**Hand-over after the visit: open flatbed fibre laser cutting machine**

The customer is a contract sheet-metal shop. It runs its machines itself, two shifts a day, and its own fitters repair them. It needs a flat-sheet laser cutter that a bridge crane can load from above, inside a light-tight, interlocked cell that the shop provides. Other shops have asked for the same, so plan for 150 machines a year.

**Work**
- Steel sheets of 3000 x 1500 mm, 1 to 12 mm thick, squared by hand against fixed references. An uncut edge strip of up to 20 mm is accepted.
- Sheets of up to 10 mm are sometimes set down in pairs: the table must bear 800 kg.
- Positioning at 60 m/min, acceleration 0.7 g, repeatability 0.05 mm.
- The head must pass a tipped part that stands 60 mm above the sheet.

**Place**
- At most 5.2 x 3.5 m, doors shut. One long side has a free aisle of 2 m, where scrap is taken out.
- The crane that sets the machine down lifts 3.2 t.
- Slag, hot dust and fume are constant. Fitters want to replace whatever slag or beam wears out with hand tools.

**Given connections**
- The shop's standard cutting head: 3 kg, six M5 screws in two columns 75 mm apart, rows 25 mm apart.
- Fibre with QBH plug from a separate source. It bears a bend radius of 200 mm in motion and 100 mm at rest.
- Extraction plant: 3000 m³/h, up to 3 kPa suction, 200 mm hose.
- 400 V three-phase with neutral, 8 kW without source, chiller and extraction.
- Nitrogen at 20 bar, oxygen, and air at 6 bar.

**Safety**
- Electrical equipment to IEC 60204-1. An emergency stop must be in reach wherever people work at the machine, and it must also switch off the laser.

---

## What moves, the sheet or the head

| Question | Chosen | Rejected, and why |
|---|---|---|
| Long axis | Gantry over a fixed table | Moving table: 3.0 m of sheet plus 3.05 m of travel is over 6 m, and the limit is 5.2 m |
| Long drive | Rack and pinion | 32 mm ball screw about 3.5 m long: whips near 500 rpm, but a 20 mm lead needs 3000 rpm for 1 m/s |
| Gantry drive | A motor on each side | One side only: about 2.4 kN at 1 m gives 2.4 kN·m of yaw, or 4.9 kN at the front and rear blocks, 490 mm apart |
| Bed | Welded tube | Two mineral-cast sides of 300 x 440 x 4330 mm weigh 2.7 t; gantry, table and covers then pass 3.2 t |
| Extraction | Three switched zones | One open table of 1.55 x 3.04 m: 3000 m³/h gives only 0.18 m/s |

Travels are 3050 x 1510 x 100 mm.

## A bed that stays straight after welding

Upper tubes of 300 x 100 x 8 mm and lower tubes of 200 x 100 x 8 mm are joined by posts and cross tubes. The bed is welded and stress relieved before its rail seats are machined. These start as 25 mm bar and end 19.5 mm thick, with a 3 mm datum rib, so 2.5 mm is left above the rib for distortion. Lands, rib and threads are cut in one set-up, and rail and rack are pushed against the same rib.

The slats stand in three carriers, which rest on cross tubes 936 mm apart face to face. The middle carrier takes about 5/8 of 7850 N over 3 m, or 1.64 N/mm. The bending moment is 1.64 x 936² / 8 = 180 N·m. Under the slots 10 x 30 mm of steel remains, so the stress is 120 MPa, half the yield of S235.

## Thrust for a 60 m/min gantry

Gantry, carriage and slide are estimated at 344 kg. Each Y rotor adds about 36 kg as felt at the rack, making 416 kg.

| Axis | Needed at 0.7 g | Rated / peak | Speed |
|---|---|---|---|
| Y, two 1.5 kW | 416 x 6.9 = 2870 N | 2148 / 5372 N | 1500 rpm at 1 m/s |
| X, 1 kW | about 101 x 6.9 = 700 N | 716 / 1791 N | 1500 rpm at 1 m/s |
| Z, 400 W | 18 x 9.8 = 176 N to hold | 720 / 1800 N | 3000 rpm at 0.5 m/s |

The pinion's pitch radius is 31.8 mm. With a 5:1 reducer, one motor turn moves 40 mm. Three arcminutes of reducer play are 0.028 mm at the rack, so mesh play must be small: each motor plate slides in slots, and two screws draw the pinion in.

Y runs on size 30 rails, X on size 25 and Z on size 20, all preloaded. The Y rail is 3880 mm long; travel, overrun and blocks need 3727 mm.

The beam is a 180 x 183 mm aluminium extrusion. Treated as a plain 8 mm box over 1.8 m, it sags about 0.04 mm under the 72 kg carriage. The inner wall of each foot runs back to the rear guide block, so that the beam cannot rock on a short foot. The first mode is estimated at 52 Hz, to be tested.

Z has a 16 x 10 ball screw and a motor with a brake, because the head would otherwise sink when power goes.

## Stopping at the ends

A switch trips 3 mm past the travel and the buffer stands 42 mm further on. At peak thrust the gantry stops from 1 m/s in 416 / (2 x 5372) m = 39 mm, before any switching delay. If the drives fail, 208 J arrive, or 104 J for each buffer rated at 100 J. With the carriage at one end, one buffer may take more.

## Slag down, fume out

Each hopper slope is steeper than 45° and leads to one of three drawers, which pull out on the left. A 200 mm square duct runs down the middle. Each zone has 21 ports of 50 mm, 0.041 m² in all, so air enters at 20 m/s. One open zone draws about 0.5 m/s through its part of the table.

A sliding gate shuts each zone. Steel rods lead to air cylinders under the rear deck, so no hose lies in the sparks. Roof-shaped ridges keep slag off the gates.

## Making 150 a year

Stamping or casting tools are not justified. The beam alone gets its own die, because one section gives rail lands, pinion channel and closed cells.

| Pieces | Material | Process |
|---|---|---|
| Bed, table frame, duct | S235 | Sawn tube, jig drilled, welded |
| Rail seats | S235 | Sawn bar, milled on the welded bed |
| Hoppers, liners, ridges, gates, shields | S235, 3 mm | Laser cut, folded where needed |
| Slats, carriers | S235, 3 and 10 mm | Laser cut |
| Gantry feet | S235 plate | Laser cut, welded, seats ground |
| Beam | 6063-T6 | Extruded, faced, drilled |
| Saddle, Z plates, motor plates | 6061-T6 | Milled |
| Cabinet, doors, body and gantry covers | DC01, mostly 2 mm | Laser cut, folded, powder coated |
| Electrical and gas panels | Galvanised DX51D | Laser cut |
| Face panel; strips | Acrylic | Milled; laser cut |
| Shroud pads | POM | Milled |
| Bushes; pinion caps | Brass; C45 | Turned |

Guides, racks, reducers, servos, screw, bellows, chains and switchgear are bought.

## Lines through three moving axes

Cables, water, gas and fibre pass through closed drag chains with radii of 205, 200 and 200 mm. Fixed fibre bends are 120 mm. The 24 V safety relay opens the laser interlock at once and has the drives brake. After 0.3 s it removes their torque and opens both contactors. Stops are on the console, at two places beside the drawers and at the rear. A fifth, not in the model yet, comes in the box, on a post that is bolted to the floor midway along the right flank, 110 mm outside the gantry's housing; without it, 4.3 m of that side would have none. Its cable and the cell's door contacts join at the control socket, in one two-channel loop with the other stops, so an opened door also stops laser and drives. Each opening drops both contactors too; what that wears over two shifts is to be tested.

## Building and repairing it

The welded bed receives dampers, hopper liners, rails and racks, then the table, side walls and chain tray. The finished gantry is lowered onto its blocks, followed by drives and Z unit, then gantry covers and chains, and last the cabinet, rear cover and console.

Slats and cross-tube shields lift out by hand, and the machine can cut new slats itself. The table's four cross bars and three slat carriers are screwed in, since welded ones would have to be cut out. With them off, each ridge is unscrewed and lifts straight up. So does the loose 3 mm liner of 16 kg that takes the slag in each hopper. To pass the bars' seats it leaves the hopper's outer 90 mm bare, but the nozzle reaches over only 7 mm of these. It also ends 10 mm short of the hopper's front and rear rims, and there the nozzle passes over the welded sheet. A pump oils the guide blocks, racks and ball nut. The head shroud comes off forward while the lines stay on their masts.

## Check against the brief

The changes asked for below are still missing from the model that follows, and hold up its release.

| Target | Verdict |
|---|---|
| 3000 x 1500 sheet, edge strip to 20 mm | Met for reach: 15 mm along the two stop edges. Squaring a 12 mm sheet of 424 kg by hand is missed, since the ball units never carry its whole weight: at a friction of 0.2 it takes 424 x 9.8 x 0.2 = 830 N. Ball units that rise between the slats must carry it, or a pair of up to 800 kg, on bearers of their own, since point loads would overstress the carriers; their lifts need cover from slag. They may rise less than 5 mm above the slat tips, or the sheet slides over the stops |
| 800 kg on the table | Met on the slats: 120 MPa in the middle carrier. The ball units are still to be rated for a load set down on them |
| 60 m/min | Met on X and Y: the motors turn at 1500 rpm and are rated for 2000 rpm |
| 0.7 g | Met at peak thrust; motor heating over a shift to be tested |
| Repeatability 0.05 mm | To be tested |
| Pass a part 60 mm above a 12 mm sheet | Met: the nozzle rises 95 mm above the slat tips |
| 5.2 x 3.5 m | Met: 4.64 x 3.09 m over switches, caps and console |
| Scrap within a 2 m aisle | Met: a drawer needs 1.8 m, so its last stretch is pulled from the side |
| 3.2 t | Expected from the estimate of 2.9 t, which leaves out ball lifts and lifting tackle; to be weighed with them. If need be, slats and liners go in after the lift. The bed has no lifting eyes yet. Four are needed, any two able to bear the whole machine, and a lock for the gantry |
| Wear parts by hand tools | Missed where welded parts lie bare under the nozzle: the hoppers' rims, where the liners leave strips of 7 to 10 mm, the cross tubes, up to 15 mm beside the slat carriers and 8 mm along the front one, the lugs that hold the carriers, and the duct, up to 10 mm at the ridges' ends. Loose caps must cover all four. Met for the rest: slats, shields and hopper liners lift out; cross bars, slat carriers and ridges are screwed |
| 3 kg head and its screw pattern | Met: the slide has six M5 threads, in columns 75 mm and rows 25 mm apart, and Z's 720 N holds the 176 N that hang on it |
| Fibre bends | Met where fixed: 120 mm. Moving, it is drawn at 200 mm, just the limit, but can slip 16 mm inward in the Z chain, to 184 mm. Shelves must hold it out in all three chains |
| Extraction | Flow area and 200 mm spigot provided; capture to be tested, and the pressure loss up to the spigot to be worked out against 3 kPa |
| Constant slag and hot dust | Flame-resistant bellows cover the rails and racks of X and Y; how long they last is to be tested |
| 400 V, 8 kW; gases | Met: motors of 4.4 kW and a 24 V supply of 0.24 kW make 4.64 kW before losses, and the 16 A breaker passes 11 kVA. Gas valve block, couplings and gas hoses are bought for 25 bar, against the 20 supplied. Where oxygen flows, they and the valves are bought cleaned for it, and since the cutting air shares the hose to the head, its filter also takes out oil |
| IEC 60204-1, stops | Stops provided on all sides but the right flank, whose stop, post and cable must still be added to the model and its parts list; conformity to be tested. That stop has a floor post, since the Y chain and the gantry's housing sweep the machine's own side there. The cell's door contacts stop laser and drives through the same two channels |

Trade-offs that remain:
- The ball transfers lie below the front ledge and side walls, so sheets can only come from above.
- At its lowest the nozzle passes the sheet stops by 1 mm, so an overrun with the head down would strike them. This stays open: the stops must be made to sink clear of the nozzle once a sheet is squared.
- The drawers are only 55 mm deep. At about 42 l each, how soon two shifts fill them and what a full one weighs must be worked out before release.
- Buffer energy is 4 J over the rating and braking distance has almost no reserve; both need a test first. Each Y buffer must give way to an oil damper, with a stop block to hold it, that takes all 208 J within the present stroke of 28 mm, so that one alone can also catch late braking. A longer stroke would carry the striker off its limit switch and the right housing close to the console.

design.py (build123d, millimetres) builds the pieces and their assembly, and ends with product, the parts list, where each made piece names the folder of its shop programs. Its other words: bodies: what moves as one, the first standing still; joins: how the copies of a body hold; joints: a tree, each at 0 in the pose drawn; stops: copies that meet at the end of a range; couples: gears, screws, belts and cables; cables: drawn only; order: each copy with the way it comes from, and how far; show: about six seconds of the product at work; slings: cloth or cord fast to two bodies; carries: the load of its use; yearly: how many are made in a year; spec: the ratings, loads, sizes and flows of such a product; drives: what moves each axis; tools: tool points with their payload; unit: two parts of one bought reducer or screw. Part 1 of 6:

FILE: design.py
"""Open flatbed fibre laser cutter for 3000 x 1500 sheet.

A welded tube bed carries the slat table. The gantry runs along it (Y) on two racks, the carriage
along the beam (X) on a third, and the head slide up and down (Z) on a ball screw.
Laser source, chiller and blower stand by themselves; their lines end at the machine's connectors.
"""
import math
from collections import defaultdict
from contextlib import contextmanager
from itertools import product as grid

from build123d import *


UP, DOWN, LEFT, RIGHT, FRONT, BACK = (0, 0, 1), (0, 0, -1), (-1, 0, 0), (1, 0, 0), (0, -1, 0), (0, 1, 0)
SIDES = (1, -1)  # right, left
CUT = Mode.SUBTRACT
PITCH = {3: 0.5, 4: 0.7, 5: 0.8, 6: 1, 8: 1.25, 10: 1.5, 20: 2.5, 22: 1.5}
CLEARANCE = {3: 3.4, 4: 4.5, 5: 5.5, 6: 6.6, 8: 9, 10: 11, 20: 22}
SHEET, DOOR_SHEET, HEAVY_SHEET, LIGHT_WALL = 2, 1.5, 3, 3
EDGE_BREAK = 0.3  # laser-cut and sawn metal is deburred to this before it is bent, welded or coated; the edges are drawn square
DOWEL_PRESS, DOWEL_SLIP, STANDOFF_HOLE, PIVOT_HOLE, COUNTERSINK = 7.98, 8.02, 4.2, 10.3, 13.5
CLINCH_HOLE = {4: 5.4, 5: 6.4}
WASHER, HEAVY_WASHER = (16, 1.6), (23, 4)  # M8: ISO 7089 and DIN 6340
WIDE_WASHER = (15, 1.2, 5.3)  # M5: DIN 9021
TAPE_W, TAPE_T, TAPE_L = 19, 0.8, 95  # strips of foam tape let acrylic grow on steel


def pm(v, about=0):
    return (about - v, about + v)


def row(count, pitch, about=0):
    return tuple(about + (k - (count - 1) / 2) * pitch for k in range(count))


def spots(way, x, y, z):
    """Screw places on a grid; way is the side on which the heads lie."""
    return [Plane(p, z_dir=way).location for p in grid(*(v if isinstance(v, tuple) else (v,) for v in (x, y, z)))]


def handed(places, side):
    """The same screw places on the right (1) or the left (-1)."""
    flip = lambda v: (side * v.X, v.Y, v.Z)
    return [Plane(flip(p.position), z_dir=flip(p.z_axis.direction)).location for p in places]


def paired(places):
    return handed(places, 1) + handed(places, -1)


def on(frames, places):
    return [f * p for f in (frames if isinstance(frames, list) else [frames]) for p in places]


def within(frame, places):
    return on(frame.inverse(), places)


# ---------------------------------------------------------------- axes
Y_TRAVEL, X_TRAVEL, Z_TRAVEL = 3050, 1510, 100
Y_MIDDLE = 2240  # middle of the Y rails
Y_NOW, X_NOW, Z_NOW = 820, 695, 32  # from the front end, from the middle, from the lowest
OVERRUN, TRIP, Z_OVERRUN = 45, 3, 4
Y_RANGE = (-Y_NOW - OVERRUN, Y_TRAVEL - Y_NOW + OVERRUN)
X_RANGE = pm(X_TRAVEL / 2 + OVERRUN, -X_NOW)
Z_RANGE = (-Z_NOW - Z_OVERRUN, Z_TRAVEL - Z_NOW + Z_OVERRUN)

# ---------------------------------------------------------------- body
LENGTH, HALF, BODY_BOTTOM, BODY_TOP = 4600, 1140, 60, 700
FRAME_X = HALF - SHEET  # outer face of the welded frame
TUBE, TUBE_WALL, CROSS_WALL = 100, 8, 8  # frame sections
UPPER_W, LOWER_W = 300, 200
UPPER_Z, LOWER_Z = 510, 170
UPPER_TOP, LOWER_TOP, LOWER_BOTTOM = UPPER_Z + TUBE / 2, LOWER_Z + TUBE / 2, LOWER_Z - TUBE / 2
UPPER_Y, LOWER_Y, FRAME_END = 120, 160, 4450
POST_H = UPPER_Z - LOWER_Z - TUBE
TABLE_Y, BAY, REAR_STATION = 1890, 1036, 4290
STATIONS = row(4, BAY, TABLE_Y) + (REAR_STATION,)
ZONES = row(3, BAY, TABLE_Y)
CABINET_DEPTH = STATIONS[0] - TUBE / 2
FOOT_X, FEET_Y, FOOT_PLATE_T = 1075, (225,) + STATIONS[1:], 20
UPPER = {s: Pos(s * (FRAME_X - UPPER_W / 2), UPPER_Y, UPPER_Z) for s in SIDES}
LOWER = {s: Pos(s * (FRAME_X - LOWER_W / 2), LOWER_Y, LOWER_Z) for s in SIDES}
POSTS = [Pos(s * (FRAME_X - LOWER_W / 2), y, LOWER_TOP) * Rot(0, 0, 90 - 90 * s) for s in SIDES for y in STATIONS]
CROSS_SCREWS = spots(FRONT, pm(750) + pm(300), -TUBE / 2, 0)
TRUNK_X, TRUNK_W, TRUNK_H = 745, 120, 60
TRUNK_AT, TRUNK_SCREWS = Pos(TRUNK_X, CABINET_DEPTH + 2, LOWER_TOP), spots(UP, TRUNK_X, STATIONS, LOWER_TOP + 2)

# ---------------------------------------------------------------- hoppers, exhaust and drawers
DUCT, DUCT_WALL, DUCT_Y, DUCT_END, SPIGOT_D, SPIGOT_L = 200, 5, 292, 4500, 200, 125
DUCT_AT = Pos(0, DUCT_Y, UPPER_Z - TUBE / 2 - DUCT / 2)
DUCT_TOP = UPPER_Z - TUBE / 2
HOPPER_Z, HOPPER_H, HOPPER_LIP, OUTLET_X, OUTLET_Y = LOWER_BOTTOM + SHEET, 378, 30, 380, 190
SLOPE = math.atan2(HOPPER_H, (BAY - TUBE) / 2 - OUTLET_Y)
LINER_X, LINER_H = (24, 648), 360  # the liner lifts out between the ridge's eaves and the seats of the table's cross bars
BAFFLE_L, BAFFLE_AT = math.floor((DUCT_TOP - DUCT - HOPPER_Z - HEAVY_SHEET * math.cos(SLOPE)) / math.sin(SLOPE)), Pos(0, OUTLET_Y, 0) * Rot(math.degrees(SLOPE), 0, 0)
# A zone has 21 ports in the duct's top, 0.041 m2: 3000 m3/h pass at 20 m/s. Its gate lies on them, under the ridge.
GATE_STROKE, GATE_HALF, GATE_L, PORT_D, PORT_PITCH = 55, 90, 870, 50, 56
GATES = [Pos(0, y + GATE_STROKE / 2, DUCT_TOP) for y in ZONES]
GATE_SHUT = (0, GATE_STROKE, GATE_STROKE)  # the zone under the head is open
PORTS = spots(UP, row(3, PORT_PITCH), row(7, 2 * GATE_STROKE), 0)
BUSH_D, BUSH_L, BUSH_FLANGE_D, BUSH_FLANGE = 10, 3.8, 16, 2
GATE_SCREWS = spots(UP, pm(PORT_PITCH / 2), pm(392, -GATE_STROKE / 2), BUSH_L + BUSH_FLANGE)
# Steel rods work the gates from cylinders under the rear deck, away from the sparks
PUSH_D, PUSH_WAY, PUSH_X, PUSH_Y, PUSH_Z, GATE_LUG = 12, 16, row(3, PORT_PITCH), GATE_L / 2 - 6, 22, (24, 6, 28)
PUSH_RODS = {name: 200 + k * BAY for name, k in (("front", 2), ("middle", 1), ("rear", 0))}
PUSH_WAYS = spots(FRONT, PUSH_X, -TUBE / 2, PUSH_Z - TUBE / 2)
PISTON_OUT, CYLINDER_TOP = 18, 13
CYLINDERS = [GATES[2] * Pos(x, PUSH_Y + PUSH_RODS["rear"] + PISTON_OUT, PUSH_Z) for x in PUSH_X]
CYLINDER_SCREWS = spots(UP, -15, 10, CYLINDER_TOP) + spots(UP, 15, 90, CYLINDER_TOP)
RIDGE_GAP, RIDGE_H, RIDGE_EAVE, RIDGE_POST = 35, 58, (98, 122), (20, 80)
RIDGES = [Pos(0, y, DUCT_TOP + RIDGE_GAP) for y in ZONES]
RIDGE_POSTS = spots(UP, pm((DUCT + RIDGE_POST[0]) / 2), pm(300), 0)
SHIELD_SLOPE, SHIELD_L, SHIELD_DROP = 28, 710, 26
DRAWER_L, DRAWER_HALF, DRAWER_H, DRAWER_RIM, DRAWER_PLAY, RUNNER_H, RUNNER_HALF = 1760, 225, 55, 28, 1, 25, FRAME_X - 2
RUNNER_AT = Pos(0, DRAWER_HALF + DRAWER_RIM + DRAWER_PLAY + LIGHT_WALL, -RUNNER_H / 2) * Rot(90, 0, 0)
DRAWERS = [Pos(-FRAME_X, y, LOWER_BOTTOM - RUNNER_H + LIGHT_WALL + SHEET) for y in ZONES]

# ---------------------------------------------------------------- table
TABLE = Pos(0, TABLE_Y, UPPER_TOP)
TABLE_HALF, TABLE_TUBE_W, TABLE_TUBE_H, TABLE_WALL = 775, 70, 100, 6
TABLE_END = 1.5 * BAY
TABLE_SIDE = TABLE_HALF + TABLE_TUBE_W / 2
SLAT_T, SLAT_H, SLAT_PITCH, SLAT_Z, SLAT_PLAY, TOOTH_H, TEETH = 3, 75, 60, 30, 0.6, 26, 39
CROSS_BAR, CROSS_BAR_Z, CROSS_BARS_Y = 40, 70, row(4, 12 * SLAT_PITCH)
SLATS_Y = tuple(y for y in row(51, SLAT_PITCH) if y not in CROSS_BARS_Y)
CARRIER_T, CARRIER_H, CARRIERS_X = 10, 65, row(3, 735)
CARRIER_LUG, CARRIER_LUG_Z, CARRIER_LUG_SIDES = (12, 20, 20), 18, (-1, 1, 1)  # the outer carriers' screws are reached from the table's middle
CARRIER_LUG_Y = TABLE_END - (TABLE_TUBE_W + CARRIER_LUG[1]) / 2
CARRIER_SCREWS = spots(LEFT, -CARRIER_T / 2, pm(CARRIER_LUG_Y), CARRIER_LUG_Z)
BAR_SEAT = (24, 30, 20)
BAR_SCREWS = spots(UP, pm(TABLE_HALF - BAR_SEAT[0] / 2), 0, LIGHT_WALL - CROSS_BAR / 2)  # outside the nozzle's travel
FRONT_BALLS = [Pos(x, 0, TABLE_TUBE_H) for x in row(5, 357)]
SIDE_BALLS = [Pos(0, y, TABLE_TUBE_H) * Rot(0, 0, 90) for y in row(6, 565, 82)]
BALL_SCREWS = spots(UP, pm(22), 0, 2)
TABLE_SCREWS = spots(UP, pm(714), 0, TABLE_WALL)
FRONT_STOP_L, SIDE_STOP_L, SHEET_STOP_W, SHEET_STOP_H = 230, 110, 30, 10
DATUM_X, DATUM_Y, STOP_TONGUE = 770, 363, 44  # the stops' faces lie a sheet's margin of 15 outside the travel, clear of the lowered nozzle
FRONT_STOP_AT, SIDE_STOP_AT = Pos(562, 0, TABLE_TUBE_H), Pos(0, -19.5 * SLAT_PITCH, TABLE_TUBE_H) * Rot(0, 0, 90)
SHEET_STOP_SCREWS = spots(UP, pm(40), 0, SHEET_STOP_H)
TABLE_ENDS = [TABLE * Pos(0, y, 0) for y in pm(TABLE_END)]
TABLE_SIDES = [TABLE * Pos(s * TABLE_SIDE, 0, 0) for s in SIDES]

# ---------------------------------------------------------------- profile rails to ISO 12090, HGH blocks
# rail width, height, screw, pitch, counterbore, its floor; block width, height, length, hole pattern, thread depth
GUIDE = {30: (28, 26, 8, 80, 14, 14, 60, 45, 97, (40, 40), 10),
         25: (23, 22, 6, 60, 11, 13, 48, 40, 84, (35, 35), 8),
         20: (20, 17.5, 5, 60, 9.5, 9, 44, 30, 77, (32, 36), 6)}
RAIL_HOLES, OIL_PORT = {30: 49, 25: 35, 20: 6}, {30: 33, 25: 28, 20: 23}
RAIL_HOLE_D = {30: 9, 25: 7, 20: 6}  # as HGR rails are sold
SHOULDER, Z_SHOULDER = 3, 2  # the datum edges that rails and racks are pushed against
RAIL_SCREWS = {k: spots(UP, 0, row(RAIL_HOLES[k], g[3]), g[5]) for k, g in GUIDE.items()}
RAIL_LENGTH = {k: (RAIL_HOLES[k] - 1) * g[3] + 40 for k, g in GUIDE.items()}


def block_screws(size, grip):
    g = GUIDE[size]
    return spots(UP, pm(g[9][0] / 2), pm(g[9][1] / 2), g[7] + grip)


# ---------------------------------------------------------------- rack drives
MODULE, PINION_TEETH, HELIX, PRESSURE_ANGLE, BACKLASH, RATIO = 2, 30, 19.5283, 20, 0.2, 5
TOOTH_PITCH = math.pi * MODULE / math.cos(math.radians(HELIX))
PINION_R = PINION_TEETH * TOOTH_PITCH / math.tau
FLANK = math.atan(math.tan(math.radians(PRESSURE_ANGLE)) / math.cos(math.radians(HELIX)))
RACK, RACK_TEETH, RACK_HOLES = 24, {"Y": 528, "X": 258}, {"Y": 28, "X": 14}
RACK_SCREWS = {k: spots(UP, -13.5, row(n, 125), RACK - 7) for k, n in RACK_HOLES.items()}
DECK_Z, MOTOR_PLATE_T = 64, 12  # top of foot base and saddle above the rail seat
DRIVE_Z = DECK_Z + MOTOR_PLATE_T
PINION_W, PINION_HUB_Z, OUTPUT_D, CAP_D, CAP_T = 26, -12, 32, 44, 5
PINION_GAP = 1  # the pinion runs above the rack's milled land, whose edge is left raw
PINION_Z = PINION_GAP + PINION_W / 2 - DRIVE_Z
REDUCER_L, REDUCER_D, REDUCER_PILOT, SERVO, SERVO_FLANGE_T, SERVO_PILOT, SERVO_SHAFT = 140, 120, 90, 130, 14, 110, 22
SERVO_L = {"Y": 190, "X": 168}
PINION_WAY = 82
REDUCER_SCREWS = on([Rot(0, 0, 30 + 60 * k) for k in range(6)], spots(DOWN, 54, 0, -MOTOR_PLATE_T))
SERVO_SCREWS = on([Rot(0, 0, 45 + 90 * k) for k in range(4)], spots(UP, 72.5, 0, SERVO_FLANGE_T))  # 130 servo flange, PCD 145
MOTOR_PLATE_X, MOTOR_PLATE_HALF, MESH_SLIDE = (-70, 66), 95, 6
PLATE_SCREWS = spots(UP, (-45, 28), pm(80), 0)
DRAW_AT, DRAW_SIZE = Pos(-84, 0, -MOTOR_PLATE_T), (16, 100, 16)
DRAW_SCREWS, DRAW_BLOCK_SCREWS = spots(LEFT, -8, pm(20), MOTOR_PLATE_T / 2), spots(UP, 0, pm(39), 16)
# An unbraked gantry brings 100 J to each buffer, which gives 28 and pushes with 10 kN
STOP_SIZE, STRIKER_SIZE, BUFFER_D, BUFFER_L, BUFFER_Z, BUFFER_STUD = (50, 90, 50), (40, 70, 53), 50, 50, 27, 14
STOP_SCREWS = spots(UP, 0, row(3, 20, BUFFER_L + 57), STOP_SIZE[2])
STRIKER_SCREWS, STRIKER_GRIP = spots(UP, 0, pm(20), 0), 13
SWITCH_EYE, SWITCH_HALF, SWITCH_W, SWITCH_H, SWITCH_GRIP = 6.5, 15, 20, 8, 5
SWITCH_AT, SWITCH_SCREWS, SWITCH_HOLE = Pos(0, TRIP - OVERRUN - SWITCH_EYE, 0), spots(UP, pm(5), -8, SWITCH_GRIP), spots(UP, 0, -OVERRUN - 40, 0)

# ---------------------------------------------------------------- Y axis and gantry feet
RAIL_X, Y_DRIVE_X, SEAT_X, SEAT_W, SEAT_L, SEAT_T = 900, 1000, 920, 90, 4190, 19.5
SEAT_Z = UPPER_TOP + SEAT_T
SEATS = [Pos(0, Y_MIDDLE, SEAT_Z) * Rot(0, 0, a) * Pos(SEAT_X, 0, 0) for a in (0, 180)]
Y_RAIL_AT, Y_RACK_AT = Pos(RAIL_X - SEAT_X, 0, 0), Pos(Y_DRIVE_X - PINION_R - SEAT_X, 0, 0)
SEAT_RIB = (Y_RAIL_AT.position.X + GUIDE[30][0] / 2, Y_RACK_AT.position.X + MODULE - RACK)
SEAT_JOINT = 120  # each seat is two bars, butted between the screws
FOOT_Y = Y_MIDDLE - Y_TRAVEL / 2 + Y_NOW
FEET = Pos(0, FOOT_Y, SEAT_Z)
BASE_X, BASE_HALF, BASE_T, Y_BLOCKS, Y_DRIVE_Y, Y_STRIKER = (858, 1078), 300, 19, 245, 115, 255
BASE_AT = Pos(sum(BASE_X) / 2, 0, DECK_Z - BASE_T / 2)
Y_DRIVE_AT = Pos(Y_DRIVE_X, Y_DRIVE_Y, DRIVE_Z)
Y_DRIVES = [FEET * Pos(s * Y_DRIVE_X, Y_DRIVE_Y, DRIVE_Z) * Rot(0, 0, 90 - 90 * s) for s in SIDES]
Y_STOPS = {s: [Pos(s * Y_DRIVE_X, Y_MIDDLE, UPPER_TOP) * Rot(0, 0, a) * Pos(0, Y_TRAVEL / 2 + OVERRUN + Y_STRIKER + STRIKER_SIZE[1] / 2, 0) for a in (180, 0)] for s in SIDES}
BEAM_AHEAD, BEAM_HALF, BEAM_W, BEAM_H, BEAM_Z, BEAM_WALL, BEAM_LAND = 85, 1060, 180, 183, 415, 8, 16
CHANNEL_Y, CHANNEL_DEPTH, CHANNEL_FLOOR = (-25, 52), 25, 14
GANTRY = FEET * Pos(0, -BEAM_AHEAD, BEAM_Z)  # the middle of the X rails' seat
UPRIGHT_T, UPRIGHT_W, UPRIGHT_GAP, TOP_X, TOP_SIZE = 10, 170, 130, 972, (172, 190)
UPRIGHT_H, UPRIGHT_X, UPRIGHT_TOE = BEAM_Z - BEAM_H - BASE_T - DECK_Z, (UPRIGHT_GAP + UPRIGHT_T) / 2, 25
WEB_HEEL, WEB_HEEL_H, WEB_ARCH = 215, 30, (DRAW_SIZE[1] + 20, 20)
BEAM_SCREWS, BEAM_DOWELS = spots(DOWN, pm(36), pm(64), -BASE_T / 2), spots(UP, 0, pm(64), BASE_T / 2)
FOOT_TOPS = [Pos(s * TOP_X, 0, -BEAM_H - BASE_T / 2) for s in SIDES]
FLARE_X, SKIRT_Z, FLARE_H = 1070, 106, 77
FLARE_FOOT, FLARE_CROWN, SKIRT_W = (235, 310), (187, 200), 235
SKIRT_L = 365
WING_W, WING_L = 278, 270
REST_X, REST_Y = 868, 150
GUARD_X, GUARD_HALF, GUARD_GAP = (-45, 48), 65, 3
GUARD_Z = (GUARD_GAP - SEAT_T - DRIVE_Z, RACK + GUARD_GAP - DRIVE_Z, -MOTOR_PLATE_T - BASE_T)  # over the tube, over the rack, under the foot
GUARD_FLANGE = 24
GUARD_SCREWS = spots(DOWN, 0, pm(GUARD_HALF + 15), GUARD_Z[2] - HEAVY_SHEET)
FLARES = [FEET * Pos(s * FLARE_X, 0, SKIRT_Z) for s in SIDES]
LUG_Y, LUG_SIZE = 236, (10, 40, 70)
FLARE_SCREWS = spots(RIGHT, 0, pm(10, -LUG_Y), 18)

# ---------------------------------------------------------------- bellows
BELLOWS_W, BELLOWS_H, PLEAT, BELLOWS_X, BELLOWS_TOP, BELLOWS_REACH, TAB_L, TAB_T = 230, 62, 28, 965, 670, 2105, 12, 2
Y_PLEATS, X_PLEATS, TAB_X = 84, 42, 90  # between the buffers a pleat, 56 of cloth, opens to 41 and shuts to 2.6
STIFFENER_T, STIFFENER_STEP, STIFFENER_PLAY = 1, 6, 0.3
Y_TAB_Z = SEAT_Z + DECK_Z

# ---------------------------------------------------------------- X axis and end housings
X_RAILS_Y, X_DRIVE_Y, X_BLOCKS, X_STRIKER, X_STOP_Y = 72, 10, 95, 83, 15
X_RAILS = [Pos(0, y, 0) * Rot(0, 0, 90) for y in pm(X_RAILS_Y)]
X_RACK_AT = Pos(0, X_DRIVE_Y - PINION_R, 0) * Rot(0, 0, 90)
BEAM_RIB = (GUIDE[25][0] / 2 - X_RAILS_Y, X_RACK_AT.position.Y + MODULE - RACK)
X_STOPS = [Pos(0, X_STOP_Y, -CHANNEL_DEPTH) * Rot(0, 0, a) * Pos(0, X_TRAVEL / 2 + OVERRUN + X_STRIKER + STRIKER_SIZE[1] / 2, 0) for a in (90, -90)]
END_T, END_HALF = 12, 105
END_SCREWS = spots(RIGHT, END_T / 2, pm(45), -BEAM_H + BEAM_LAND / 2) + spots(RIGHT, END_T / 2, pm(68), -BEAM_LAND / 2)
BEAM_ENDS = [Rot(0, 0, a) * Pos(BEAM_HALF + END_T / 2, 0, 0) for a in (0, 180)]
HOUSING_X, HOUSING_W, HOUSING_Y, HOUSING_Z, HOUSING_H = 860, {1: 540, -1: 380}, (-115, 410), -230, 293
HOUSINGS = {s: GANTRY * Pos(s * HOUSING_X, 0, HOUSING_Z) for s in SIDES}
FLOOR_X = BEAM_HALF + END_T - HOUSING_X
FLOOR_FLANGE_H, FLOOR_RIM_H, FLOOR_RIB_Y = 130, 32, 90
FLOOR_SCREWS = spots(RIGHT, FLOOR_X + HEAVY_SHEET, pm(70), (26, 115))
CAP_DEPTH, CAP_Z, CAP_BEVEL, SPACER_D, SPACER_L = 32, (30, 284), 24, 16, 30
CAP_SCREWS = spots(LEFT, -SHEET, (-30, 325), 150)
CAP_TAPES = [Pos(0, 0, z) for z in pm(49)]
BEACON_AT = Pos(350, 107, HOUSING_H)
NOTCH_Y, CHAIN_ROOM, INNER_FLANGE = 124, 145, 26  # the housings' notches for the saddle and the X chain
INNER_WALL_SCREWS, INNER_HOOD_SCREW = spots(BACK, 16, BEAM_W / 2 + SHEET, (80, 195)), spots(BACK, 16, HOUSING_Y[1], 138)
X_TRAY_AT, X_TRAY_W = Pos(0, BEAM_W / 2, -29), 275
X_TRAY_SCREWS = spots(BACK, row(6, 320), HEAVY_SHEET, -24)


def housing_screws(side):
    return handed(spots(RIGHT, HOUSING_W[side], (-60, 350), 18) + spots(BACK, FLOOR_X + 50, HOUSING_Y[1], 18), side)


# ---------------------------------------------------------------- carriage and Z axis
CARRIAGE = GANTRY * Pos(X_NOW, 0, 0)
CARRIAGE_HALF, SADDLE_Y, SADDLE_Z = 148, (-120, 112), GUIDE[25][7]
X_BLOCKS_AT = [Pos(x, y, 0) * Rot(0, 0, 90) for y in pm(X_RAILS_Y) for x in pm(X_BLOCKS)]
X_BLOCK_SCREWS = on(X_BLOCKS_AT, block_screws(25, 13))
X_DRIVE_AT = Pos(0, X_DRIVE_Y, DRIVE_Z) * Rot(0, 0, 90)
X_STRIKERS = [Pos(x, X_STOP_Y, SADDLE_Z) * Rot(0, 0, 90) for x in pm(X_STRIKER)]
X_STRIKER_SCREWS = on(X_STRIKERS, on(Pos(0, 0, STRIKER_GRIP), STRIKER_SCREWS))
Z_BASE_T, Z_BASE_Z, Z_LAND, Z_LAND_X = 30, (-165, 225), 16, (42, 100)
Z_FACE = SADDLE_Y[0] - Z_BASE_T
Z_FLOOR = Z_FACE + Z_LAND
GUSSET_X, GUSSET_T, GUSSET_L, GUSSET_H = 127, 12, 170, 155
GUSSETS = [Pos(s * GUSSET_X, SADDLE_Y[0], DECK_Z) for s in SIDES]
GUSSET_FOOT_SCREWS, GUSSET_FACE_SCREWS = spots(DOWN, 0, (92, 154), SADDLE_Z - DECK_Z), spots(FRONT, 0, Z_FLOOR - SADDLE_Y[0], (56, 125))
Z_BASE_SCREWS = spots(FRONT, pm(111) + pm(128), Z_FLOOR, (SADDLE_Z + DECK_Z) / 2)
Z_RAIL_X = 75
Z_RAILS = [Pos(x, Z_FACE, 15) * Rot(90, 0, 0) for x in pm(Z_RAIL_X)]
Z_BLOCKS_AT = on(Z_RAILS, [Pos(0, y, 0) for y in pm(55, -25)])
SLIDE_T, SLIDE_HALF, SLIDE_Z = 12, 138, (-195, 110)
SLIDE_BACK = Z_FACE - GUIDE[20][7]
SLIDE_FACE = SLIDE_BACK - SLIDE_T
Z_BLOCK_SCREWS = on(Z_BLOCKS_AT, block_screws(20, 6.7))
LEAD, SCREW_Y, NUT_Z, NUT_L, NUT_FLANGE, Z_BUFFER = 10, Z_FLOOR - 25, 16, 40, 10, 10
NUT_AT = Pos(0, SCREW_Y, NUT_Z)
FIXED_Z, FLOATING_Z = NUT_Z + NUT_L + NUT_FLANGE + Z_RANGE[1] + Z_BUFFER, NUT_Z + Z_RANGE[0] - Z_BUFFER
FIXED_UNIT, FLOATING_UNIT, RING_PROUD = (25, 12), (20, 10), 0.5  # length and bore
FIXED_AT, FLOATING_AT = Pos(0, SCREW_Y, FIXED_Z), Pos(0, SCREW_Y, FLOATING_Z - FLOATING_UNIT[0])
FIXED_SCREWS, FLOATING_SCREWS = spots(FRONT, pm(23), -7.5, (6, 19)), spots(FRONT, pm(23), -7.5, 10)  # BK12 and BF12
NUT_SCREWS = on([Rot(0, 0, 45 + 90 * k) for k in range(4)], spots(UP, 19, 0, NUT_L + NUT_FLANGE))  # DIN 69051 flange, PCD 38
NUT_BLOCK_SCREWS = spots(FRONT, pm(23), SLIDE_FACE - SCREW_Y, (10, 30))
BRACKET_T = 15
Z_MOTOR_AT = Pos(0, SCREW_Y, Z_BASE_Z[1] + BRACKET_T)
BRACKET_SCREWS = spots(UP, pm(52) + pm(88), Z_FACE + Z_BASE_T / 2 - SCREW_Y, 0)
Z_MOTOR_SCREWS = on([Rot(0, 0, 45 + 90 * k) for k in range(4)], spots(UP, 35, 0, 8))  # 60 servo flange, PCD 70
FLAG_X, FLAG_Z, FLAG_HALF = 124, -105, 15
FLAG_AT = Pos(FLAG_X, SLIDE_BACK, FLAG_Z)
FLAG_SCREWS = spots(FRONT, 0, -6, pm(8))
Z_SWITCHES = [Pos(FLAG_X, Z_FLOOR, FLAG_Z + SWITCH_EYE + z) * Rot(90, 0, 0) * Rot(0, 0, 180) for z in pm((Z_TRAVEL + Z_OVERRUN) / 2 + FLAG_HALF, sum(Z_RANGE) / 2)]
HEAD_AT = Pos(0, SLIDE_FACE - 60, -302)  # the nozzle's tip; it can go 4.5 under the slats' tips
HEAD_SCREWS = spots(FRONT, pm(37.5), 55, row(3, 25, 145.5))
HOOD_Y, HOOD_Z, CHEEK_Y = 362, (68, 423), -200
HOOD_FLOOR_SCREWS = spots(BACK, row(3, 60), SADDLE_Y[1] + HEAVY_SHEET, 50)
HOOD_SCREWS = {1: spots(RIGHT, CARRIAGE_HALF + SHEET, (145, 330), 87), -1: spots(LEFT, -CARRIAGE_HALF - SHEET, (140, 200), 87)}
STAY_L, STAY_Y, STAY_Z = CARRIAGE_HALF - GUSSET_X - GUSSET_T / 2, 25, 95
STAY_SCREWS = spots(RIGHT, CARRIAGE_HALF + SHEET, SADDLE_Y[0] + STAY_Y, DECK_Z + STAY_Z)
CHEEK_SCREWS = spots(RIGHT, CARRIAGE_HALF + SHEET, SADDLE_Y[0] - 7, (-100, 85, 210))
SHROUD_Y, SHROUD_Z, SHROUD_R = (-322, -202), (-185, 450), 20
SHROUD_AT = Pos(0, SHROUD_Y[0], SHROUD_Z[0])
SHROUD_BRACKETS = [Pos(0, SLIDE_FACE, 20) * Rot(0, a, 0) * Pos(CARRIAGE_HALF, 0, 0) for a in (0, 180)]
SHROUD_BRACKET_BEVEL = 12  # the corner passes the Z cheek's edge
SHROUD_BRACKET_SCREWS, PAD_SCREWS = spots(FRONT, -28, -HEAVY_SHEET, pm(60)), spots(RIGHT, SHEET + 9, -56, pm(60))
PAD_T, PAD_Y, PAD_Z, PAD_BEVEL, PANEL_BEVEL = 15, (-104, -12), (-168, 195), 3, 8
PANEL_T, PANEL_HALF, PANEL_Z, BIB_T, BIB_HALF, BIB_Z, SHIELD_T = 15, 116, (222, 584), 4, 102, 72, 5
PANEL_TAPES = [Pos(x, 0, z) for x in pm(90) for z in row(3, 115, sum(PANEL_Z) / 2)]
BIB_TAPES = [Pos(x, 0, (BIB_Z + PANEL_Z[0]) / 2) for x in pm(80)]
BROW_H, BROW_FALL = 65, 6  # the face panel leans back above a crease

# ---------------------------------------------------------------- drag chains and tray
CHAIN_WALL, LINK, EAR, EAR_T = 5, 56, 18, 6
Y_CHAIN, X_CHAIN, Z_CHAIN = (120, 55, 205), (90, 50, 200), (110, 50, 200)  # width, height, bend radius
TRAY_Z, TRAY_H, TRAY_X, TRAY_FRONT_X, TRAY_Y = 218, 58, 1390, 1185, (400, 2320, 4560)
TRAY = Pos(HALF, TRAY_Y[1], TRAY_Z)
TRAY_ARMS_Y, TRAY_ARM, TRAY_ARM_L, TRAY_SCREW_X = (640, 1450, 2220, 2440, 3350, 4250), 12, 205, 1205
TRAY_SCREWS = spots(UP, TRAY_SCREW_X, TRAY_ARMS_Y, TRAY_Z + SHEET)
LID_SCREWS = spots(RIGHT, TRAY_X - HALF, row(4, 680, 1120), 42)
BEARER_X, BEARER_T, BEARER_ARCH = 32, 6, (130, 44)
LID_OUTLET_AT, LID_OUTLET = Pos(68, 2100, TRAY_H + HEAVY_SHEET), 50
TRAY_GLANDS = spots(BACK, row(3, 45, 150), TRAY_Y[2] - TRAY_Y[1], 30)
FIBRE_SLOT_AT, FIBRE_SLOT = Pos(TRAY_GLANDS[2].position), 22
Y_CHAIN_X, Y_LOOP, Y_CHAIN_END = 1285, 1140, 1610
Y_CHAIN_AT = Pos(Y_CHAIN_X, Y_LOOP, TRAY_Z + SHEET + Y_CHAIN[1] / 2 + Y_CHAIN[2])
Y_RUNS = (TRAY_Y[1] - 2 - Y_LOOP, Y_CHAIN_END - Y_LOOP)
BOX_HALF, BOX_L, BOX_H = 84, 170, 158
CHAIN_BOX_AT = Pos(Y_CHAIN_X, Y_CHAIN_END, HOUSINGS[1].position.Z)
FIBRE_BEND, HOOD_DROP = 120, 138  # the fibre bears 100 at rest and 200 in motion; it turns down by the hood's right side
X_CHAIN_Y, X_CHAIN_END = 285, HOOD_DROP - FIBRE_BEND
CHAIN_NOTCH = pm(X_CHAIN[0] / 2 + 6, X_CHAIN_Y)
X_LOOP = -55
X_CHAIN_AT = GANTRY * Pos(X_LOOP, X_CHAIN_Y, X_TRAY_AT.position.Z + X_CHAIN[1] / 2 + X_CHAIN[2]) * Rot(0, 0, -90)
X_RUNS = (360, X_NOW + X_CHAIN_END - X_LOOP)
Z_RUNS = (42 + SHROUD_Z[1] - HOOD_Z[1], 42)
Z_CHAIN_AT = CARRIAGE * Pos(0, HEAD_AT.position.Y + Z_CHAIN[2], SHROUD_Z[1] + Z_RUNS[1]) * Rot(0, 0, 180) * Rot(-90, 0, 0)


def chain_screws(chain, run, end, flat):
    """The two screws of a chain's lower (-1) or upper (1) end: through flat ears, or through a flange across the end."""
    w, h, r = chain
    if not flat:
        return spots(FRONT, pm(w / 2 + EAR / 2), run - EAR_T, end * r)
    return spots((0, 0, -end), pm(w / 2 + EAR / 2), run - 15, end * (r + h / 2 - EAR_T))


Y_CHAIN_SCREWS = [chain_screws(Y_CHAIN, Y_RUNS[0], -1, True), chain_screws(Y_CHAIN, Y_RUNS[1], 1, False)]
X_CHAIN_SCREWS = [chain_screws(X_CHAIN, X_RUNS[0], -1, True), chain_screws(X_CHAIN, X_RUNS[1], 1, True)]
Z_CHAIN_SCREWS = [chain_screws(Z_CHAIN, Z_RUNS[0], -1, False), chain_screws(Z_CHAIN, Z_RUNS[1], 1, False)]
MAST_T, MAST_W, MAST_Z = 12, 30, 70
MASTS, MAST_SCREWS = [Pos(x, 0, 0) for x in pm((Z_CHAIN[0] + EAR) / 2)], spots(FRONT, 0, SLIDE_FACE - MAST_W, (80, 100))

# ---------------------------------------------------------------- cabinet, doors and body covers
CABINET_HALF, JAMB, LEDGE_R, LEDGE_LIP = 815, 18, 20, 662
SILL, HEADER_Z = BODY_BOTTOM + HEAVY_SHEET, 663.5
CABINET_SCREWS = on([Pos(0, STATIONS[0] - SHEET, z) for z in (UPPER_Z, LOWER_Z)], CROSS_SCREWS)
LEDGE_SCREWS = spots(BACK, row(4, 480), CABINET_DEPTH + SHEET, 686)
DOOR_X, DOOR_Z, DOOR_DEPTH, PIVOT_X, DOOR_SWING = (2, 793), (65, 660), 20, 782, 112
DOORS = {s: Pos(s * PIVOT_X, DOOR_DEPTH / 2, DOOR_Z[0]) for s in SIDES}
PIVOTS = spots(UP, PIVOT_X, DOOR_DEPTH / 2, SILL) + spots(DOWN, PIVOT_X, DOOR_DEPTH / 2, HEADER_Z)
VENT_X, VENT_Z, VENT_SLOT, VENT_SLANT = row(33, 20, 392), row(3, 36, 178), (36, 6), 55
LATCH_X, LATCH_Z, MULLION = 42, 404, (30, 20)
LATCHES = {s: Pos(s * LATCH_X, 0, LATCH_Z) * Rot(90, 0, 0) for s in SIDES}
LATCH_BARREL, LATCH_HOLE = (22, 20), (22.5, 20.2)  # diameter and flats: the standard cut-out of M22 quarter-turn latches
CAM_PLAY = 0.6
CAM_Z = -DOOR_DEPTH - MULLION[1] - CAM_PLAY
CORNER_W, CORNER_H, CORNER_FACE, CORNER_FLAT, CORNER_SWEEP, CORNER_DEPTH, EDGE_R = HALF - CABINET_HALF, 630, 6, 85, 80, 275, 28
CORNERS = {s: Pos(s * CABINET_HALF, 0, BODY_BOTTOM) for s in SIDES}
CORNER_SCREWS = spots(LEFT, -SHEET, 45, row(3, 255, 315))
AMBER_SIZE, AMBER_X, AMBER_Z = (50, 8, 480), 32, 72
AMBER_TAPES = [Pos(0, 0, z) for z in row(4, 112, AMBER_SIZE[2] / 2)]
WALL_Y, WALL_Z, WALL_LEDGE = (CORNER_DEPTH + 2, STATIONS[2], 4359), (192, 688), 53
WALLS = {(s, k): Pos(s * HALF, WALL_Y[k], WALL_Z[0]) for s in SIDES for k in (0, 1)}
POST_SCREWS = spots(RIGHT, LOWER_W / 2 + SHEET, pm(20), 130)
WALL_SCREWS = spots(RIGHT, HALF, row(4, 660, 1350) + row(4, 610, 3380), UPPER_Z + 15)
WALL_SLOT = 8.5  # lengthwise, so that the screws may stand 1.75 off either way; their heads cover the slots
WINDOW_R, WALL_WINDOW, CABINET_WINDOW = 8, (240, 46), (116, 60)  # cable ways
WALL_WINDOW_AT, CABINET_WINDOW_AT = Plane((HALF, 2640, 249), BACK, RIGHT), Plane((TRUNK_X, CABINET_DEPTH - SHEET, 254), RIGHT, FRONT)
LEAD_Y = 98
LEAD_HOLES = paired(spots(LEFT, CABINET_HALF - SHEET, LEAD_Y, UPPER_Z))  # for the Y switches' leads
REAR, REAR_DEPTH, REAR_BOTTOM = Pos(0, LENGTH, 0), 240, 110
REAR_SCREWS = spots(RIGHT, HALF, -190, (UPPER_Z, LOWER_Z))
GAS_INLETS = spots(BACK, row(3, 100, 500), 0, 190)
(MAINS_GLAND_AT, ISOLATOR_AT), CONTROL_SOCKET_AT = spots(BACK, 720, 0, (300, 620)), spots(BACK, 800, 0, 300)[0]  # main switch over 600 high, to IEC 60204-1
WALL_STOPS, REAR_STOP_AT = spots(LEFT, -HALF, (STATIONS[1], ZONES[2]), 620), spots(BACK, 950, 0, 620)[0]  # emergency stops by the drawers and the gas hatch
HATCH_AT, HATCH, HATCH_LAP = Plane((475, 0, 395), LEFT, BACK), (350, 290), 22
HATCH_SCREWS = spots(UP, pm((HATCH[0] + HATCH_LAP) / 2), pm(HATCH[1] / 2 - 20), SHEET)
DECK, DECK_HALF, DECK_L, DECK_H, DECK_FOOT = Pos(0, 3500, UPPER_TOP), 842, 843, 120, 26
DECK_SCREWS = spots(UP, DECK_HALF + 16, row(3, 340, DECK_L / 2), SHEET)

# ---------------------------------------------------------------- console
CONSOLE_X, CONSOLE_Y, CONSOLE_Z, ARM_Z, ARM, SLEEVE, FLANGE_T = 1605, 325, 915, 255, 60, 70, 10
SLEEVE_WALL = 4  # the arm's tubes go in with 2 of play, and are clamped against one wall for welding
SLEEVE_PLAY = (SLEEVE - ARM) / 2 - SLEEVE_WALL
POST_AT = Pos(0, 65, 0)  # the console stands ahead of its post, so that a hand's room stays between it and the gantry
CONSOLE, ELBOW, WALL_FLANGE_AT = Pos(CONSOLE_X, CONSOLE_Y, CONSOLE_Z) * POST_AT.inverse(), Pos(CONSOLE_X, CONSOLE_Y, ARM_Z), Pos(FRAME_X, CONSOLE_Y, ARM_Z)
ELBOW_L, SOCKET_L, ARM_GAP, WALL_FLANGE_Z = 115, 78, 40, (-122, 74)
ARM_SCREWS, ARM_WAY = spots(RIGHT, FLANGE_T, pm(16), (-100, -62, 58)), spots(RIGHT, FLANGE_T, 0, 0)
DOUBLER_T, DOUBLER_Y, POST_FLANGE_Y, POST_WAY = 8, (-40, 92), (-30, 106), 40
CONSOLE_SCREWS = spots(DOWN, pm(52), (-17, 78), -FLANGE_T)
CONSOLE_HALF, CONSOLE_CHEEK, NOSE_Y, SHELF_H, KNEE_Y, LEAN, FACE_L, CONSOLE_DEPTH, NOSE_R = 207, 3, -178, 60, 45, 18, 392, 74, 22
BROW_Y, BROW_Z = KNEE_Y + FACE_L * math.sin(math.radians(LEAN)), SHELF_H + FACE_L * math.cos(math.radians(LEAN))
FACE = Pos(0, KNEE_Y, SHELF_H) * Rot(90 - LEAN, 0, 0)
CONSOLE_BACK = -CONSOLE_DEPTH * math.cos(math.radians(LEAN))
HEEL_Y = KNEE_Y + CONSOLE_DEPTH - SHELF_H * math.tan(math.radians(LEAN))
SCREEN, SCREEN_AT = (322, 254), Pos(0, 238, -SHEET)
BUTTON_X, BUTTON_Y, BUTTON_HOLE = row(3, 108), (80, 33), 22.3  # IEC 60947 22 mm panel holes
USB = spots(UP, 166, (74, 40), 0)
BACK_COVER_Y = (-12, 406)
BACK_SCREWS = spots(DOWN, row(3, 170), (BACK_COVER_Y[0] + 9, BACK_COVER_Y[1] - 9), CONSOLE_BACK - SHEET)
VESA_SCREWS = spots(DOWN, pm(50), pm(50), CONSOLE_BACK)  # VESA 100
KEYBOARD_AT, MOUSE_AT, SHELF_HOLE = Pos(-60, -72, SHELF_H), Pos(152, -68, SHELF_H), spots(UP, 178, 4, SHELF_H)

# ---------------------------------------------------------------- electrical and gas panels
PANEL = Pos(-40, CABINET_DEPTH - SHEET - SPACER_L - HEAVY_SHEET, 365) * Rot(90, 0, 0)
PANEL_SIZE, PANEL_SCREWS = (1280, 540), spots(UP, row(3, 620), pm(250), 0)
# width, height and depth of the units that stand on two screws
UNIT = {"Servo drive 1500 W": (90, 170, 180), "Servo drive 1000 W": (90, 170, 180), "Servo drive 400 W": (50, 170, 170), "Motion controller": (180, 120, 45),
        "Height controller": (120, 120, 50), "Industrial computer": (260, 170, 70), "Mains filter": (60, 160, 85), "Earth bar": (16, 120, 14),
        "Gas valve block": (150, 60, 70), "Proportional valve": (50, 100, 50), "Filter regulator": (50, 140, 60), "Damper valve block": (80, 60, 50),
        "Oil pump": (110, 150, 210), "Oil metering block": (18, 36, 30), "Height preamplifier": (28, 50, 24)}
UNIT_AT = {"Servo drive 1500 W": [Pos(560, 115, 0), Pos(440, 115, 0)], "Servo drive 1000 W": [Pos(320, 115, 0)], "Servo drive 400 W": [Pos(220, 115, 0)],
           "Motion controller": [Pos(50, 115, 0)], "Height controller": [Pos(-150, 115, 0)], "Industrial computer": [Pos(-420, 115, 0)],
           "Mains filter": [Pos(60, -130, 0)], "Earth bar": [Pos(540, -130, 0)]}
GAS_PANEL = Pos(525, REAR_STATION + TUBE / 2 + HEAVY_SHEET, (UPPER_Z + LOWER_Z) / 2) * Rot(90, 180, 0)
GAS_PANEL_SIZE, GAS_PANEL_SCREWS = (500, 390), spots(UP, pm(225), pm((UPPER_Z - LOWER_Z) / 2), 0)
GAS_AT = {"Gas valve block": [Pos(125, 60, 0)], "Proportional valve": [Pos(-20, 50, 0)], "Filter regulator": [Pos(-90, 30, 0)], "Damper valve block": [Pos(-180, 70, 0)]}
DIN_AT, DIN_L, DIN_SCREWS = Pos(-300, -130, 0), 560, spots(UP, pm(268), 0, 1)  # EN 60715 rail, 35 x 7.5
# width, height, depth and places on the rail
DIN = {"Main breaker": (72, 85, 70, (-224,)), "Control breaker": (36, 85, 70, (-168, -130)), "Contactor": (45, 80, 90, (-87, -40)), "Safety relay": (45, 100, 115, (8,)),
       "Power supply": (63, 125, 115, (70,)), "Neutral terminal": (18, 55, 45, (116,)), "Terminal row": (130, 55, 45, (193,))}
BOARD_AT, BOARD_SIZE, BOARD_T, STANDOFF = Pos(300, -130, 7), (160, 80), 1.6, 10
BOARD_SCREWS = spots(UP, row(3, 75), pm(35), BOARD_T)
PLUG_Y = 26
BOARD_PLUGS = {"supply": (-64, PLUG_Y), "controller inputs": (-30, PLUG_Y), "controller outputs": (28, PLUG_Y), "safety relay": (62, PLUG_Y), "switches": (-40, -PLUG_Y), "coils": (32, -PLUG_Y)}
FAN_FILTER_AT, FAN_FILTER_T, FAN_T, FAN_HOLE = Plane((SHEET - CABINET_HALF, 180, 340), BACK, RIGHT).location, 10, 25, 114
FAN_AT = FAN_FILTER_AT * Pos(0, 0, FAN_FILTER_T)  # it blows filtered air in from the left corner's vents, and out through the doors' mats
FAN_SCREWS = spots(UP, pm(52.5), pm(52.5), FAN_T)  # 120 fan, holes 105 apart
DOOR_FILTER, FILTER_RIM = (700, 140, 10), 14
EARTHED = {"Servo drive 1500 W": -1, "Servo drive 1000 W": -1, "Servo drive 400 W": -1, "Mains filter": 1}  # the end that has the earth screw
EARTH_SCREW = {name: [Plane((-12, end * UNIT[name][1] / 2, 24), RIGHT, (0, end, 0)).location] for name, end in EARTHED.items()}
PANEL_EARTHS = [p for name in EARTHED for p in on(on(PANEL, UNIT_AT[name]), EARTH_SCREW[name])] + [PANEL * Pos(590, -90, 0)]
FRAME_EARTH, SLIDE_EARTH, LUG_BARREL = Pos(680, CABINET_DEPTH, UPPER_Z) * Rot(90, 0, 0), Pos(-24, SLIDE_FACE, 95) * Rot(90, 0, 0), 10
BOSS_D, BOSS_L, BOSS_X, BOSS_Z = 12, 18, 700, 600
CABINET_EARTH, REAR_EARTH = Pos(BOSS_X, CABINET_DEPTH - SHEET - BOSS_L, BOSS_Z) * Rot(90, 0, 0), REAR * Pos(800, -SHEET - BOSS_L, 420) * Rot(90, 0, 0)
DOOR_EARTHS = {s: Pos(s * BOSS_X, DOOR_SHEET + BOSS_L, BOSS_Z) * Rot(-90, 0, 90) for s in SIDES}
CONSOLE_EARTH, GANTRY_EARTH = CONSOLE * Pos(-165, 60, SHEET + DOUBLER_T + BOSS_L), Pos(END_T / 2, 0, 30) * Rot(0, 90, 0)
PREAMPLIFIER_AT = Pos(-76, SLIDE_FACE, -128) * Rot(90, 0, 0)
# central lubrication: a timed pump behind a window in the left housing; metering blocks on the feet, the saddle and the slide feed twelve guide blocks, three racks and the ball nut
OIL_PUMP_AT = Pos(-295, 310, HEAVY_SHEET) * Rot(0, 0, 180)
FOOT_OIL_AT, SADDLE_OIL_AT = Pos(880, 45, DECK_Z), Pos(0, 90, DECK_Z) * Rot(0, 0, 90)
FOOT_FEED_X = 891  # the feed comes down between foot cover and web
FOOT_OIL_HOLES, SADDLE_OIL_HOLES = spots(UP, 886, pm(130), DECK_Z), spots(UP, pm(35), pm(92), DECK_Z)
FOOT_NOZZLE_AT, SADDLE_NOZZLE_AT = Pos(Y_DRIVE_X - PINION_R, 225, DECK_Z), Pos(-108, X_DRIVE_Y - PINION_R, DECK_Z)
SLIDE_OIL_AT = Pos(Z_RAIL_X, SLIDE_FACE, -128) * Rot(90, 0, 0)
SLIDE_OIL_HOLES, NUT_OIL_HOLE = spots(FRONT, pm(Z_RAIL_X), SLIDE_FACE, -10), spots(FRONT, 42, SLIDE_FACE, NUT_Z + NUT_L + NUT_FLANGE / 2)
LANE, LAYER = 11, 10  # three layers of ten lanes in trunking and Y chain
CHAIN_LEVEL = Y_CHAIN_AT.position.Z - Y_CHAIN[2]
TOP_LAYER = CHAIN_LEVEL + 25


def unit_screws(name):
    return spots(UP, 0, pm(UNIT[name][1] / 2 + 7), 2)


def layout_screws(layout):
    return [p for name, places in layout.items() for p in on(places, unit_screws(name))]


# ================================================================ features
def block(x, y, z, mode=Mode.ADD):
    """A block between two values on each axis."""
    with Locations((sum(x) / 2, sum(y) / 2, sum(z) / 2)):
        Box(abs(x[1] - x[0]), abs(y[1] - y[0]), abs(z[1] - z[0]), mode=mode)


def rod(d, z0, z1, at=(Location(),), mode=Mode.ADD):
    """A cylinder along the z axis of each place."""
    with Locations(*[p * Pos(0, 0, (z0 + z1) / 2) for p in at]):
        Cylinder(d / 2, abs(z1 - z0), mode=mode)


def outline(points, plane=Plane.XY):
    """A sketch through corners (u, v) or (u, v, radius)."""
    with BuildSketch(plane) as sketch:
        turn = sum(a[0] * b[1] - b[0] * a[1] for a, b in zip(points, points[1:] + points[:1]))
        Polygon(*[p[:2] for p in points][::1 if turn > 0 else -1], align=None)
        for p in points:
            if len(p) > 2:
                fillet(sketch.vertices().sort_by_distance((p[0], p[1], 0))[0], p[2])
    return sketch.sketch


def prism(points, plane, start, end, mode=Mode.ADD):
    """An outline extruded between two offsets of its plane."""
    extrude(outline(points, plane.offset(min(start, end))), abs(end - start), dir=plane.z_dir, mode=mode)


def oblong(u, v, r=0):
    return [(a, b, r) if r else (a, b) for a, b in ((u[0], v[0]), (u[1], v[0]), (u[1], v[1]), (u[0], v[1]))]


def turned(points, mode=Mode.ADD):
    """A profile of (radius, z) revolved about z."""
    revolve(outline(points, Plane.XZ), Axis.Z, mode=mode)


def hexagon(flats, z0, z1):
    r = flats / math.sqrt(3)
    prism([(r * math.cos(k * math.pi / 3), r * math.sin(k * math.pi / 3)) for k in range(6)], Plane.XY, z0, z1)


def double_d(d, flats, plane, start, end, mode=Mode.ADD):
    """A circle with two flats, extruded between two offsets of its plane."""
    with BuildSketch(plane.offset(start)) as sketch:
        Circle(d / 2)
        Rectangle(flats, d + 1, mode=Mode.INTERSECT)
    extrude(sketch.sketch, end - start, mode=mode)


def hollow_section(w, h, wall, plane, start, end, middle=0):
    """Rectangular tube with corners of 1.5 walls."""
    prism(oblong(pm(w / 2), pm(h / 2, middle), 1.5 * wall), plane, start, end)
    prism(oblong(pm(w / 2 - wall), pm(h / 2 - wall, middle), 0.5 * wall), plane, start, end, CUT)


def slots(plane, centres, length, width, angle, depth):
    with BuildSketch(plane) as sketch:
        with Locations(*centres):
            SlotOverall(length, width, rotation=angle)
    extrude(sketch.sketch, depth, both=True, mode=CUT)


def window(size, plane):
    """An opening with round corners in the sheet behind a plane."""
    prism(oblong(pm(size[0] / 2), pm(size[1] / 2), WINDOW_R), plane, -SHEET, 0, CUT)


def drill(places, d, depth, start=0):
    """Holes that begin start below each screw's head."""
    rod(d, -start, -start - depth, places, CUT)


def clear(places, m, depth, start=0, sunk=0):
    """Clearance holes, with counterbores if the heads are sunk."""
    drill(places, CLEARANCE[m], depth, start)
    if sunk:
        rod({3: 6.5, 4: 8, 5: 10, 6: 11, 8: 15, 10: 18}[m], 0, sunk, places, CUT)


def countersink(places, depth):
    """For ISO 10642 M6."""
    with Locations(*places):
        CounterSinkHole(CLEARANCE[6] / 2, COUNTERSINK / 2, depth, 90)


def tap(places, m, depth, start=0):
    """Blind threads, drilled three pitches deeper to a 118 degree point."""
    core, floor = round(m - PITCH[m], 1), start + depth + 3 * PITCH[m]
    drill(places, m, depth, start)
    drill(places, core, floor - start, start)
    with Locations(*[p * Pos(0, 0, -floor) * Rot(180, 0, 0) for p in places]):
        Cone(core / 2, 0, core / 2 / math.tan(math.radians(59)), align=(Align.CENTER, Align.CENTER, Align.MIN), mode=CUT)

def folded(t, panels, inside, rounds=None):
    """Sheet metal from flat panels, each given by the sharp corners of one surface; the metal lies on the side of the first panel that faces inside.
    A panel is bent from the first one before it with which it shares an edge, at an inner radius of t or the outer one in rounds. Other shared edges are seams."""
    panels = [[Vector(p) for p in panel] for panel in panels]
    sides = lambda p: list(zip(p, p[1:] + p[:1]))
    normal = lambda p: sum((a.cross(b) for a, b in sides(p)), Vector()).normalized()

    def shared(p, q):
        for (i, (a, b)), (j, (c, d)) in grid(enumerate(sides(p)), enumerate(sides(q))):
            e = (b - a).normalized()
            low, high = sorted(((c - a).dot(e), (d - a).dot(e)))
            if max((c - a).cross(e).length, (d - a).cross(e).length) < 0.001 and min(high, (b - a).length) - max(low, 0) > 1:
                return i, j, e, (d - c).dot(e) > 0

    if normal(panels[0]).dot(Vector(inside)) > 0:
        panels[0].reverse()
    setback, bends = defaultdict(float), []
    for k, panel in enumerate(panels):
        neighbours = [m for m in range(k) if shared(panels[m], panel)]
        if neighbours and shared(panels[neighbours[0]], panel)[3]:
            panel.reverse()
        for m in neighbours:
            i, j, e, _ = shared(panels[m], panel)
            angle = math.atan2(normal(panels[m]).cross(normal(panel)).dot(e), normal(panels[m]).dot(normal(panel)))
            radius = (rounds or {}).get(k, 2 * t) - (t if angle < 0 else 0)
            if m == neighbours[0]:
                bends.append((m, i, k, j, e, angle, radius))
            setback[m, i] = setback[k, j] = (radius if m == neighbours[0] else t + 0.2) * math.tan(abs(angle) / 2)
    flats = []
    for k, panel in enumerate(panels):
        inward = [normal(panel).cross((b - a).normalized()) for a, b in sides(panel)]
        corners = []
        for i, corner in enumerate(panel):
            u, v, su, sv = inward[i - 1], inward[i], setback[k, (i - 1) % len(panel)], setback[k, i]
            corners.append(corner + (u * (su - sv * u.dot(v)) + v * (sv - su * u.dot(v))) / (1 - u.dot(v) ** 2))
        flats.append(corners)
    walls = [extrude(Face(Wire.make_polygon(flat)), t, dir=-normal(flat), mode=Mode.PRIVATE) for flat in flats]
    for m, i, k, j, e, angle, radius in bends:
        (a, b), (c, d), n = sides(flats[m])[i], sides(flats[k])[j], normal(flats[m])
        p, q = a + e * max(0, (d - a).dot(e)), a + e * min((b - a).dot(e), (c - a).dot(e))
        axis = Axis(p - n * math.copysign(radius, angle), e * math.copysign(1, angle))
        walls.append(revolve(Face(Wire.make_polygon([p, q, q - n * t, p - n * t])), axis, math.degrees(abs(angle)), mode=Mode.PRIVATE))
    add(walls)


def strip(profile, plane, start, end):
    """The panels of one section between two offsets of its plane."""
    return [[plane.from_local_coords(p) for p in ((*a, start), (*b, start), (*b, end), (*a, end))] for a, b in zip(profile, profile[1:])]


def panel(x, y, z):
    """A rectangle square to the axis that has one value."""
    if not isinstance(x, tuple):
        return [(x, u, v) for u, v in oblong(y, z)]
    return [(u, y, v) for u, v in oblong(x, z)] if not isinstance(y, tuple) else [(u, v, z) for u, v in oblong(x, y)]


def to_side(side):
    """Turns a right-hand piece into the left-hand one."""
    if side < 0:
        mirror(about=Plane.YZ, mode=Mode.REPLACE)


ALONG_X, ALONG_Z = Plane.YZ, Plane.XY
ALONG_Y = Plane((0, 0, 0), (-1, 0, 0), BACK)  # for sections that are symmetric in x
FRONT_VIEW = Plane.XZ  # offsets count toward the front


# ================================================================ bed: MAG welded
# It is stress relieved as one before the seats are milled
def upper_tube(side):
    here = UPPER[side]
    with BuildPart() as piece:
        hollow_section(UPPER_W, TUBE, TUBE_WALL, ALONG_Y, 0, FRAME_END - UPPER_Y)
        drill(within(here, on(Y_STOPS[side], STOP_SCREWS)), 8, TUBE_WALL, STOP_SIZE[2])
        drill(within(here, on(Y_STOPS[side], on(SWITCH_AT, SWITCH_SCREWS))), 3, TUBE_WALL, SWITCH_GRIP)
        drill(within(here, on(Y_STOPS[side], SWITCH_HOLE)), 12, TUBE_WALL)
        drill(within(here, handed(WALL_SCREWS + on(DECK, DECK_SCREWS) + on(REAR, REAR_SCREWS[:1]), side)), 5, TUBE_WALL, SHEET)
    return piece.part


def make_upper_tube_right():
    return upper_tube(1)


def make_upper_tube_left():
    return upper_tube(-1)


def lower_tube(side):
    here = LOWER[side]
    with BuildPart() as piece:
        hollow_section(LOWER_W, TUBE, TUBE_WALL, ALONG_Y, 0, FRAME_END - LOWER_Y)
        clear(within(here, spots(DOWN, side * FOOT_X, FEET_Y, LOWER_BOTTOM)), 20, TUBE_WALL)
        drill(within(here, handed(on(REAR, REAR_SCREWS[1:]), side)), 5, TUBE_WALL, SHEET)
        if side > 0:
            drill(within(here, [p for p in on(WALL_FLANGE_AT, ARM_SCREWS) if p.position.Z < LOWER_TOP]), 8, TUBE_WALL, FLANGE_T)
    return piece.part


def make_lower_tube_right():
    return lower_tube(1)


def make_lower_tube_left():
    return lower_tube(-1)


def make_bed_post():
    with BuildPart() as piece:
        hollow_section(LOWER_W, TUBE, TUBE_WALL, ALONG_Z, 0, POST_H)
        drill(POST_SCREWS, 5, TUBE_WALL, SHEET)
    return piece.part


def make_bed_post_for_arm():
    with BuildPart() as piece:
        add(make_bed_post())
        drill(within(POSTS[0], [p for p in on(WALL_FLANGE_AT, ARM_SCREWS) if p.position.Z > LOWER_TOP]), 8, TUBE_WALL, FLANGE_T)
        drill(within(POSTS[0], on(WALL_FLANGE_AT, ARM_WAY)), 25, LOWER_W, FLANGE_T)
    return piece.part


def make_upper_cross_tube():
    with BuildPart() as piece:
        hollow_section(TUBE, TUBE, CROSS_WALL, ALONG_X, *pm(FRAME_X - UPPER_W))
        drill(PUSH_WAYS, PUSH_WAY, TUBE)
    return piece.part


def make_end_cross_tube():
    with BuildPart() as piece:
        add(make_upper_cross_tube())
        drill(CROSS_SCREWS, 8, CROSS_WALL)
        drill(on(Pos(0, 0, TUBE / 2), TABLE_SCREWS), 8, CROSS_WALL, TABLE_WALL)
        drill(within(Pos(0, STATIONS[0], UPPER_Z), [FRAME_EARTH]), 5, CROSS_WALL)
    return piece.part
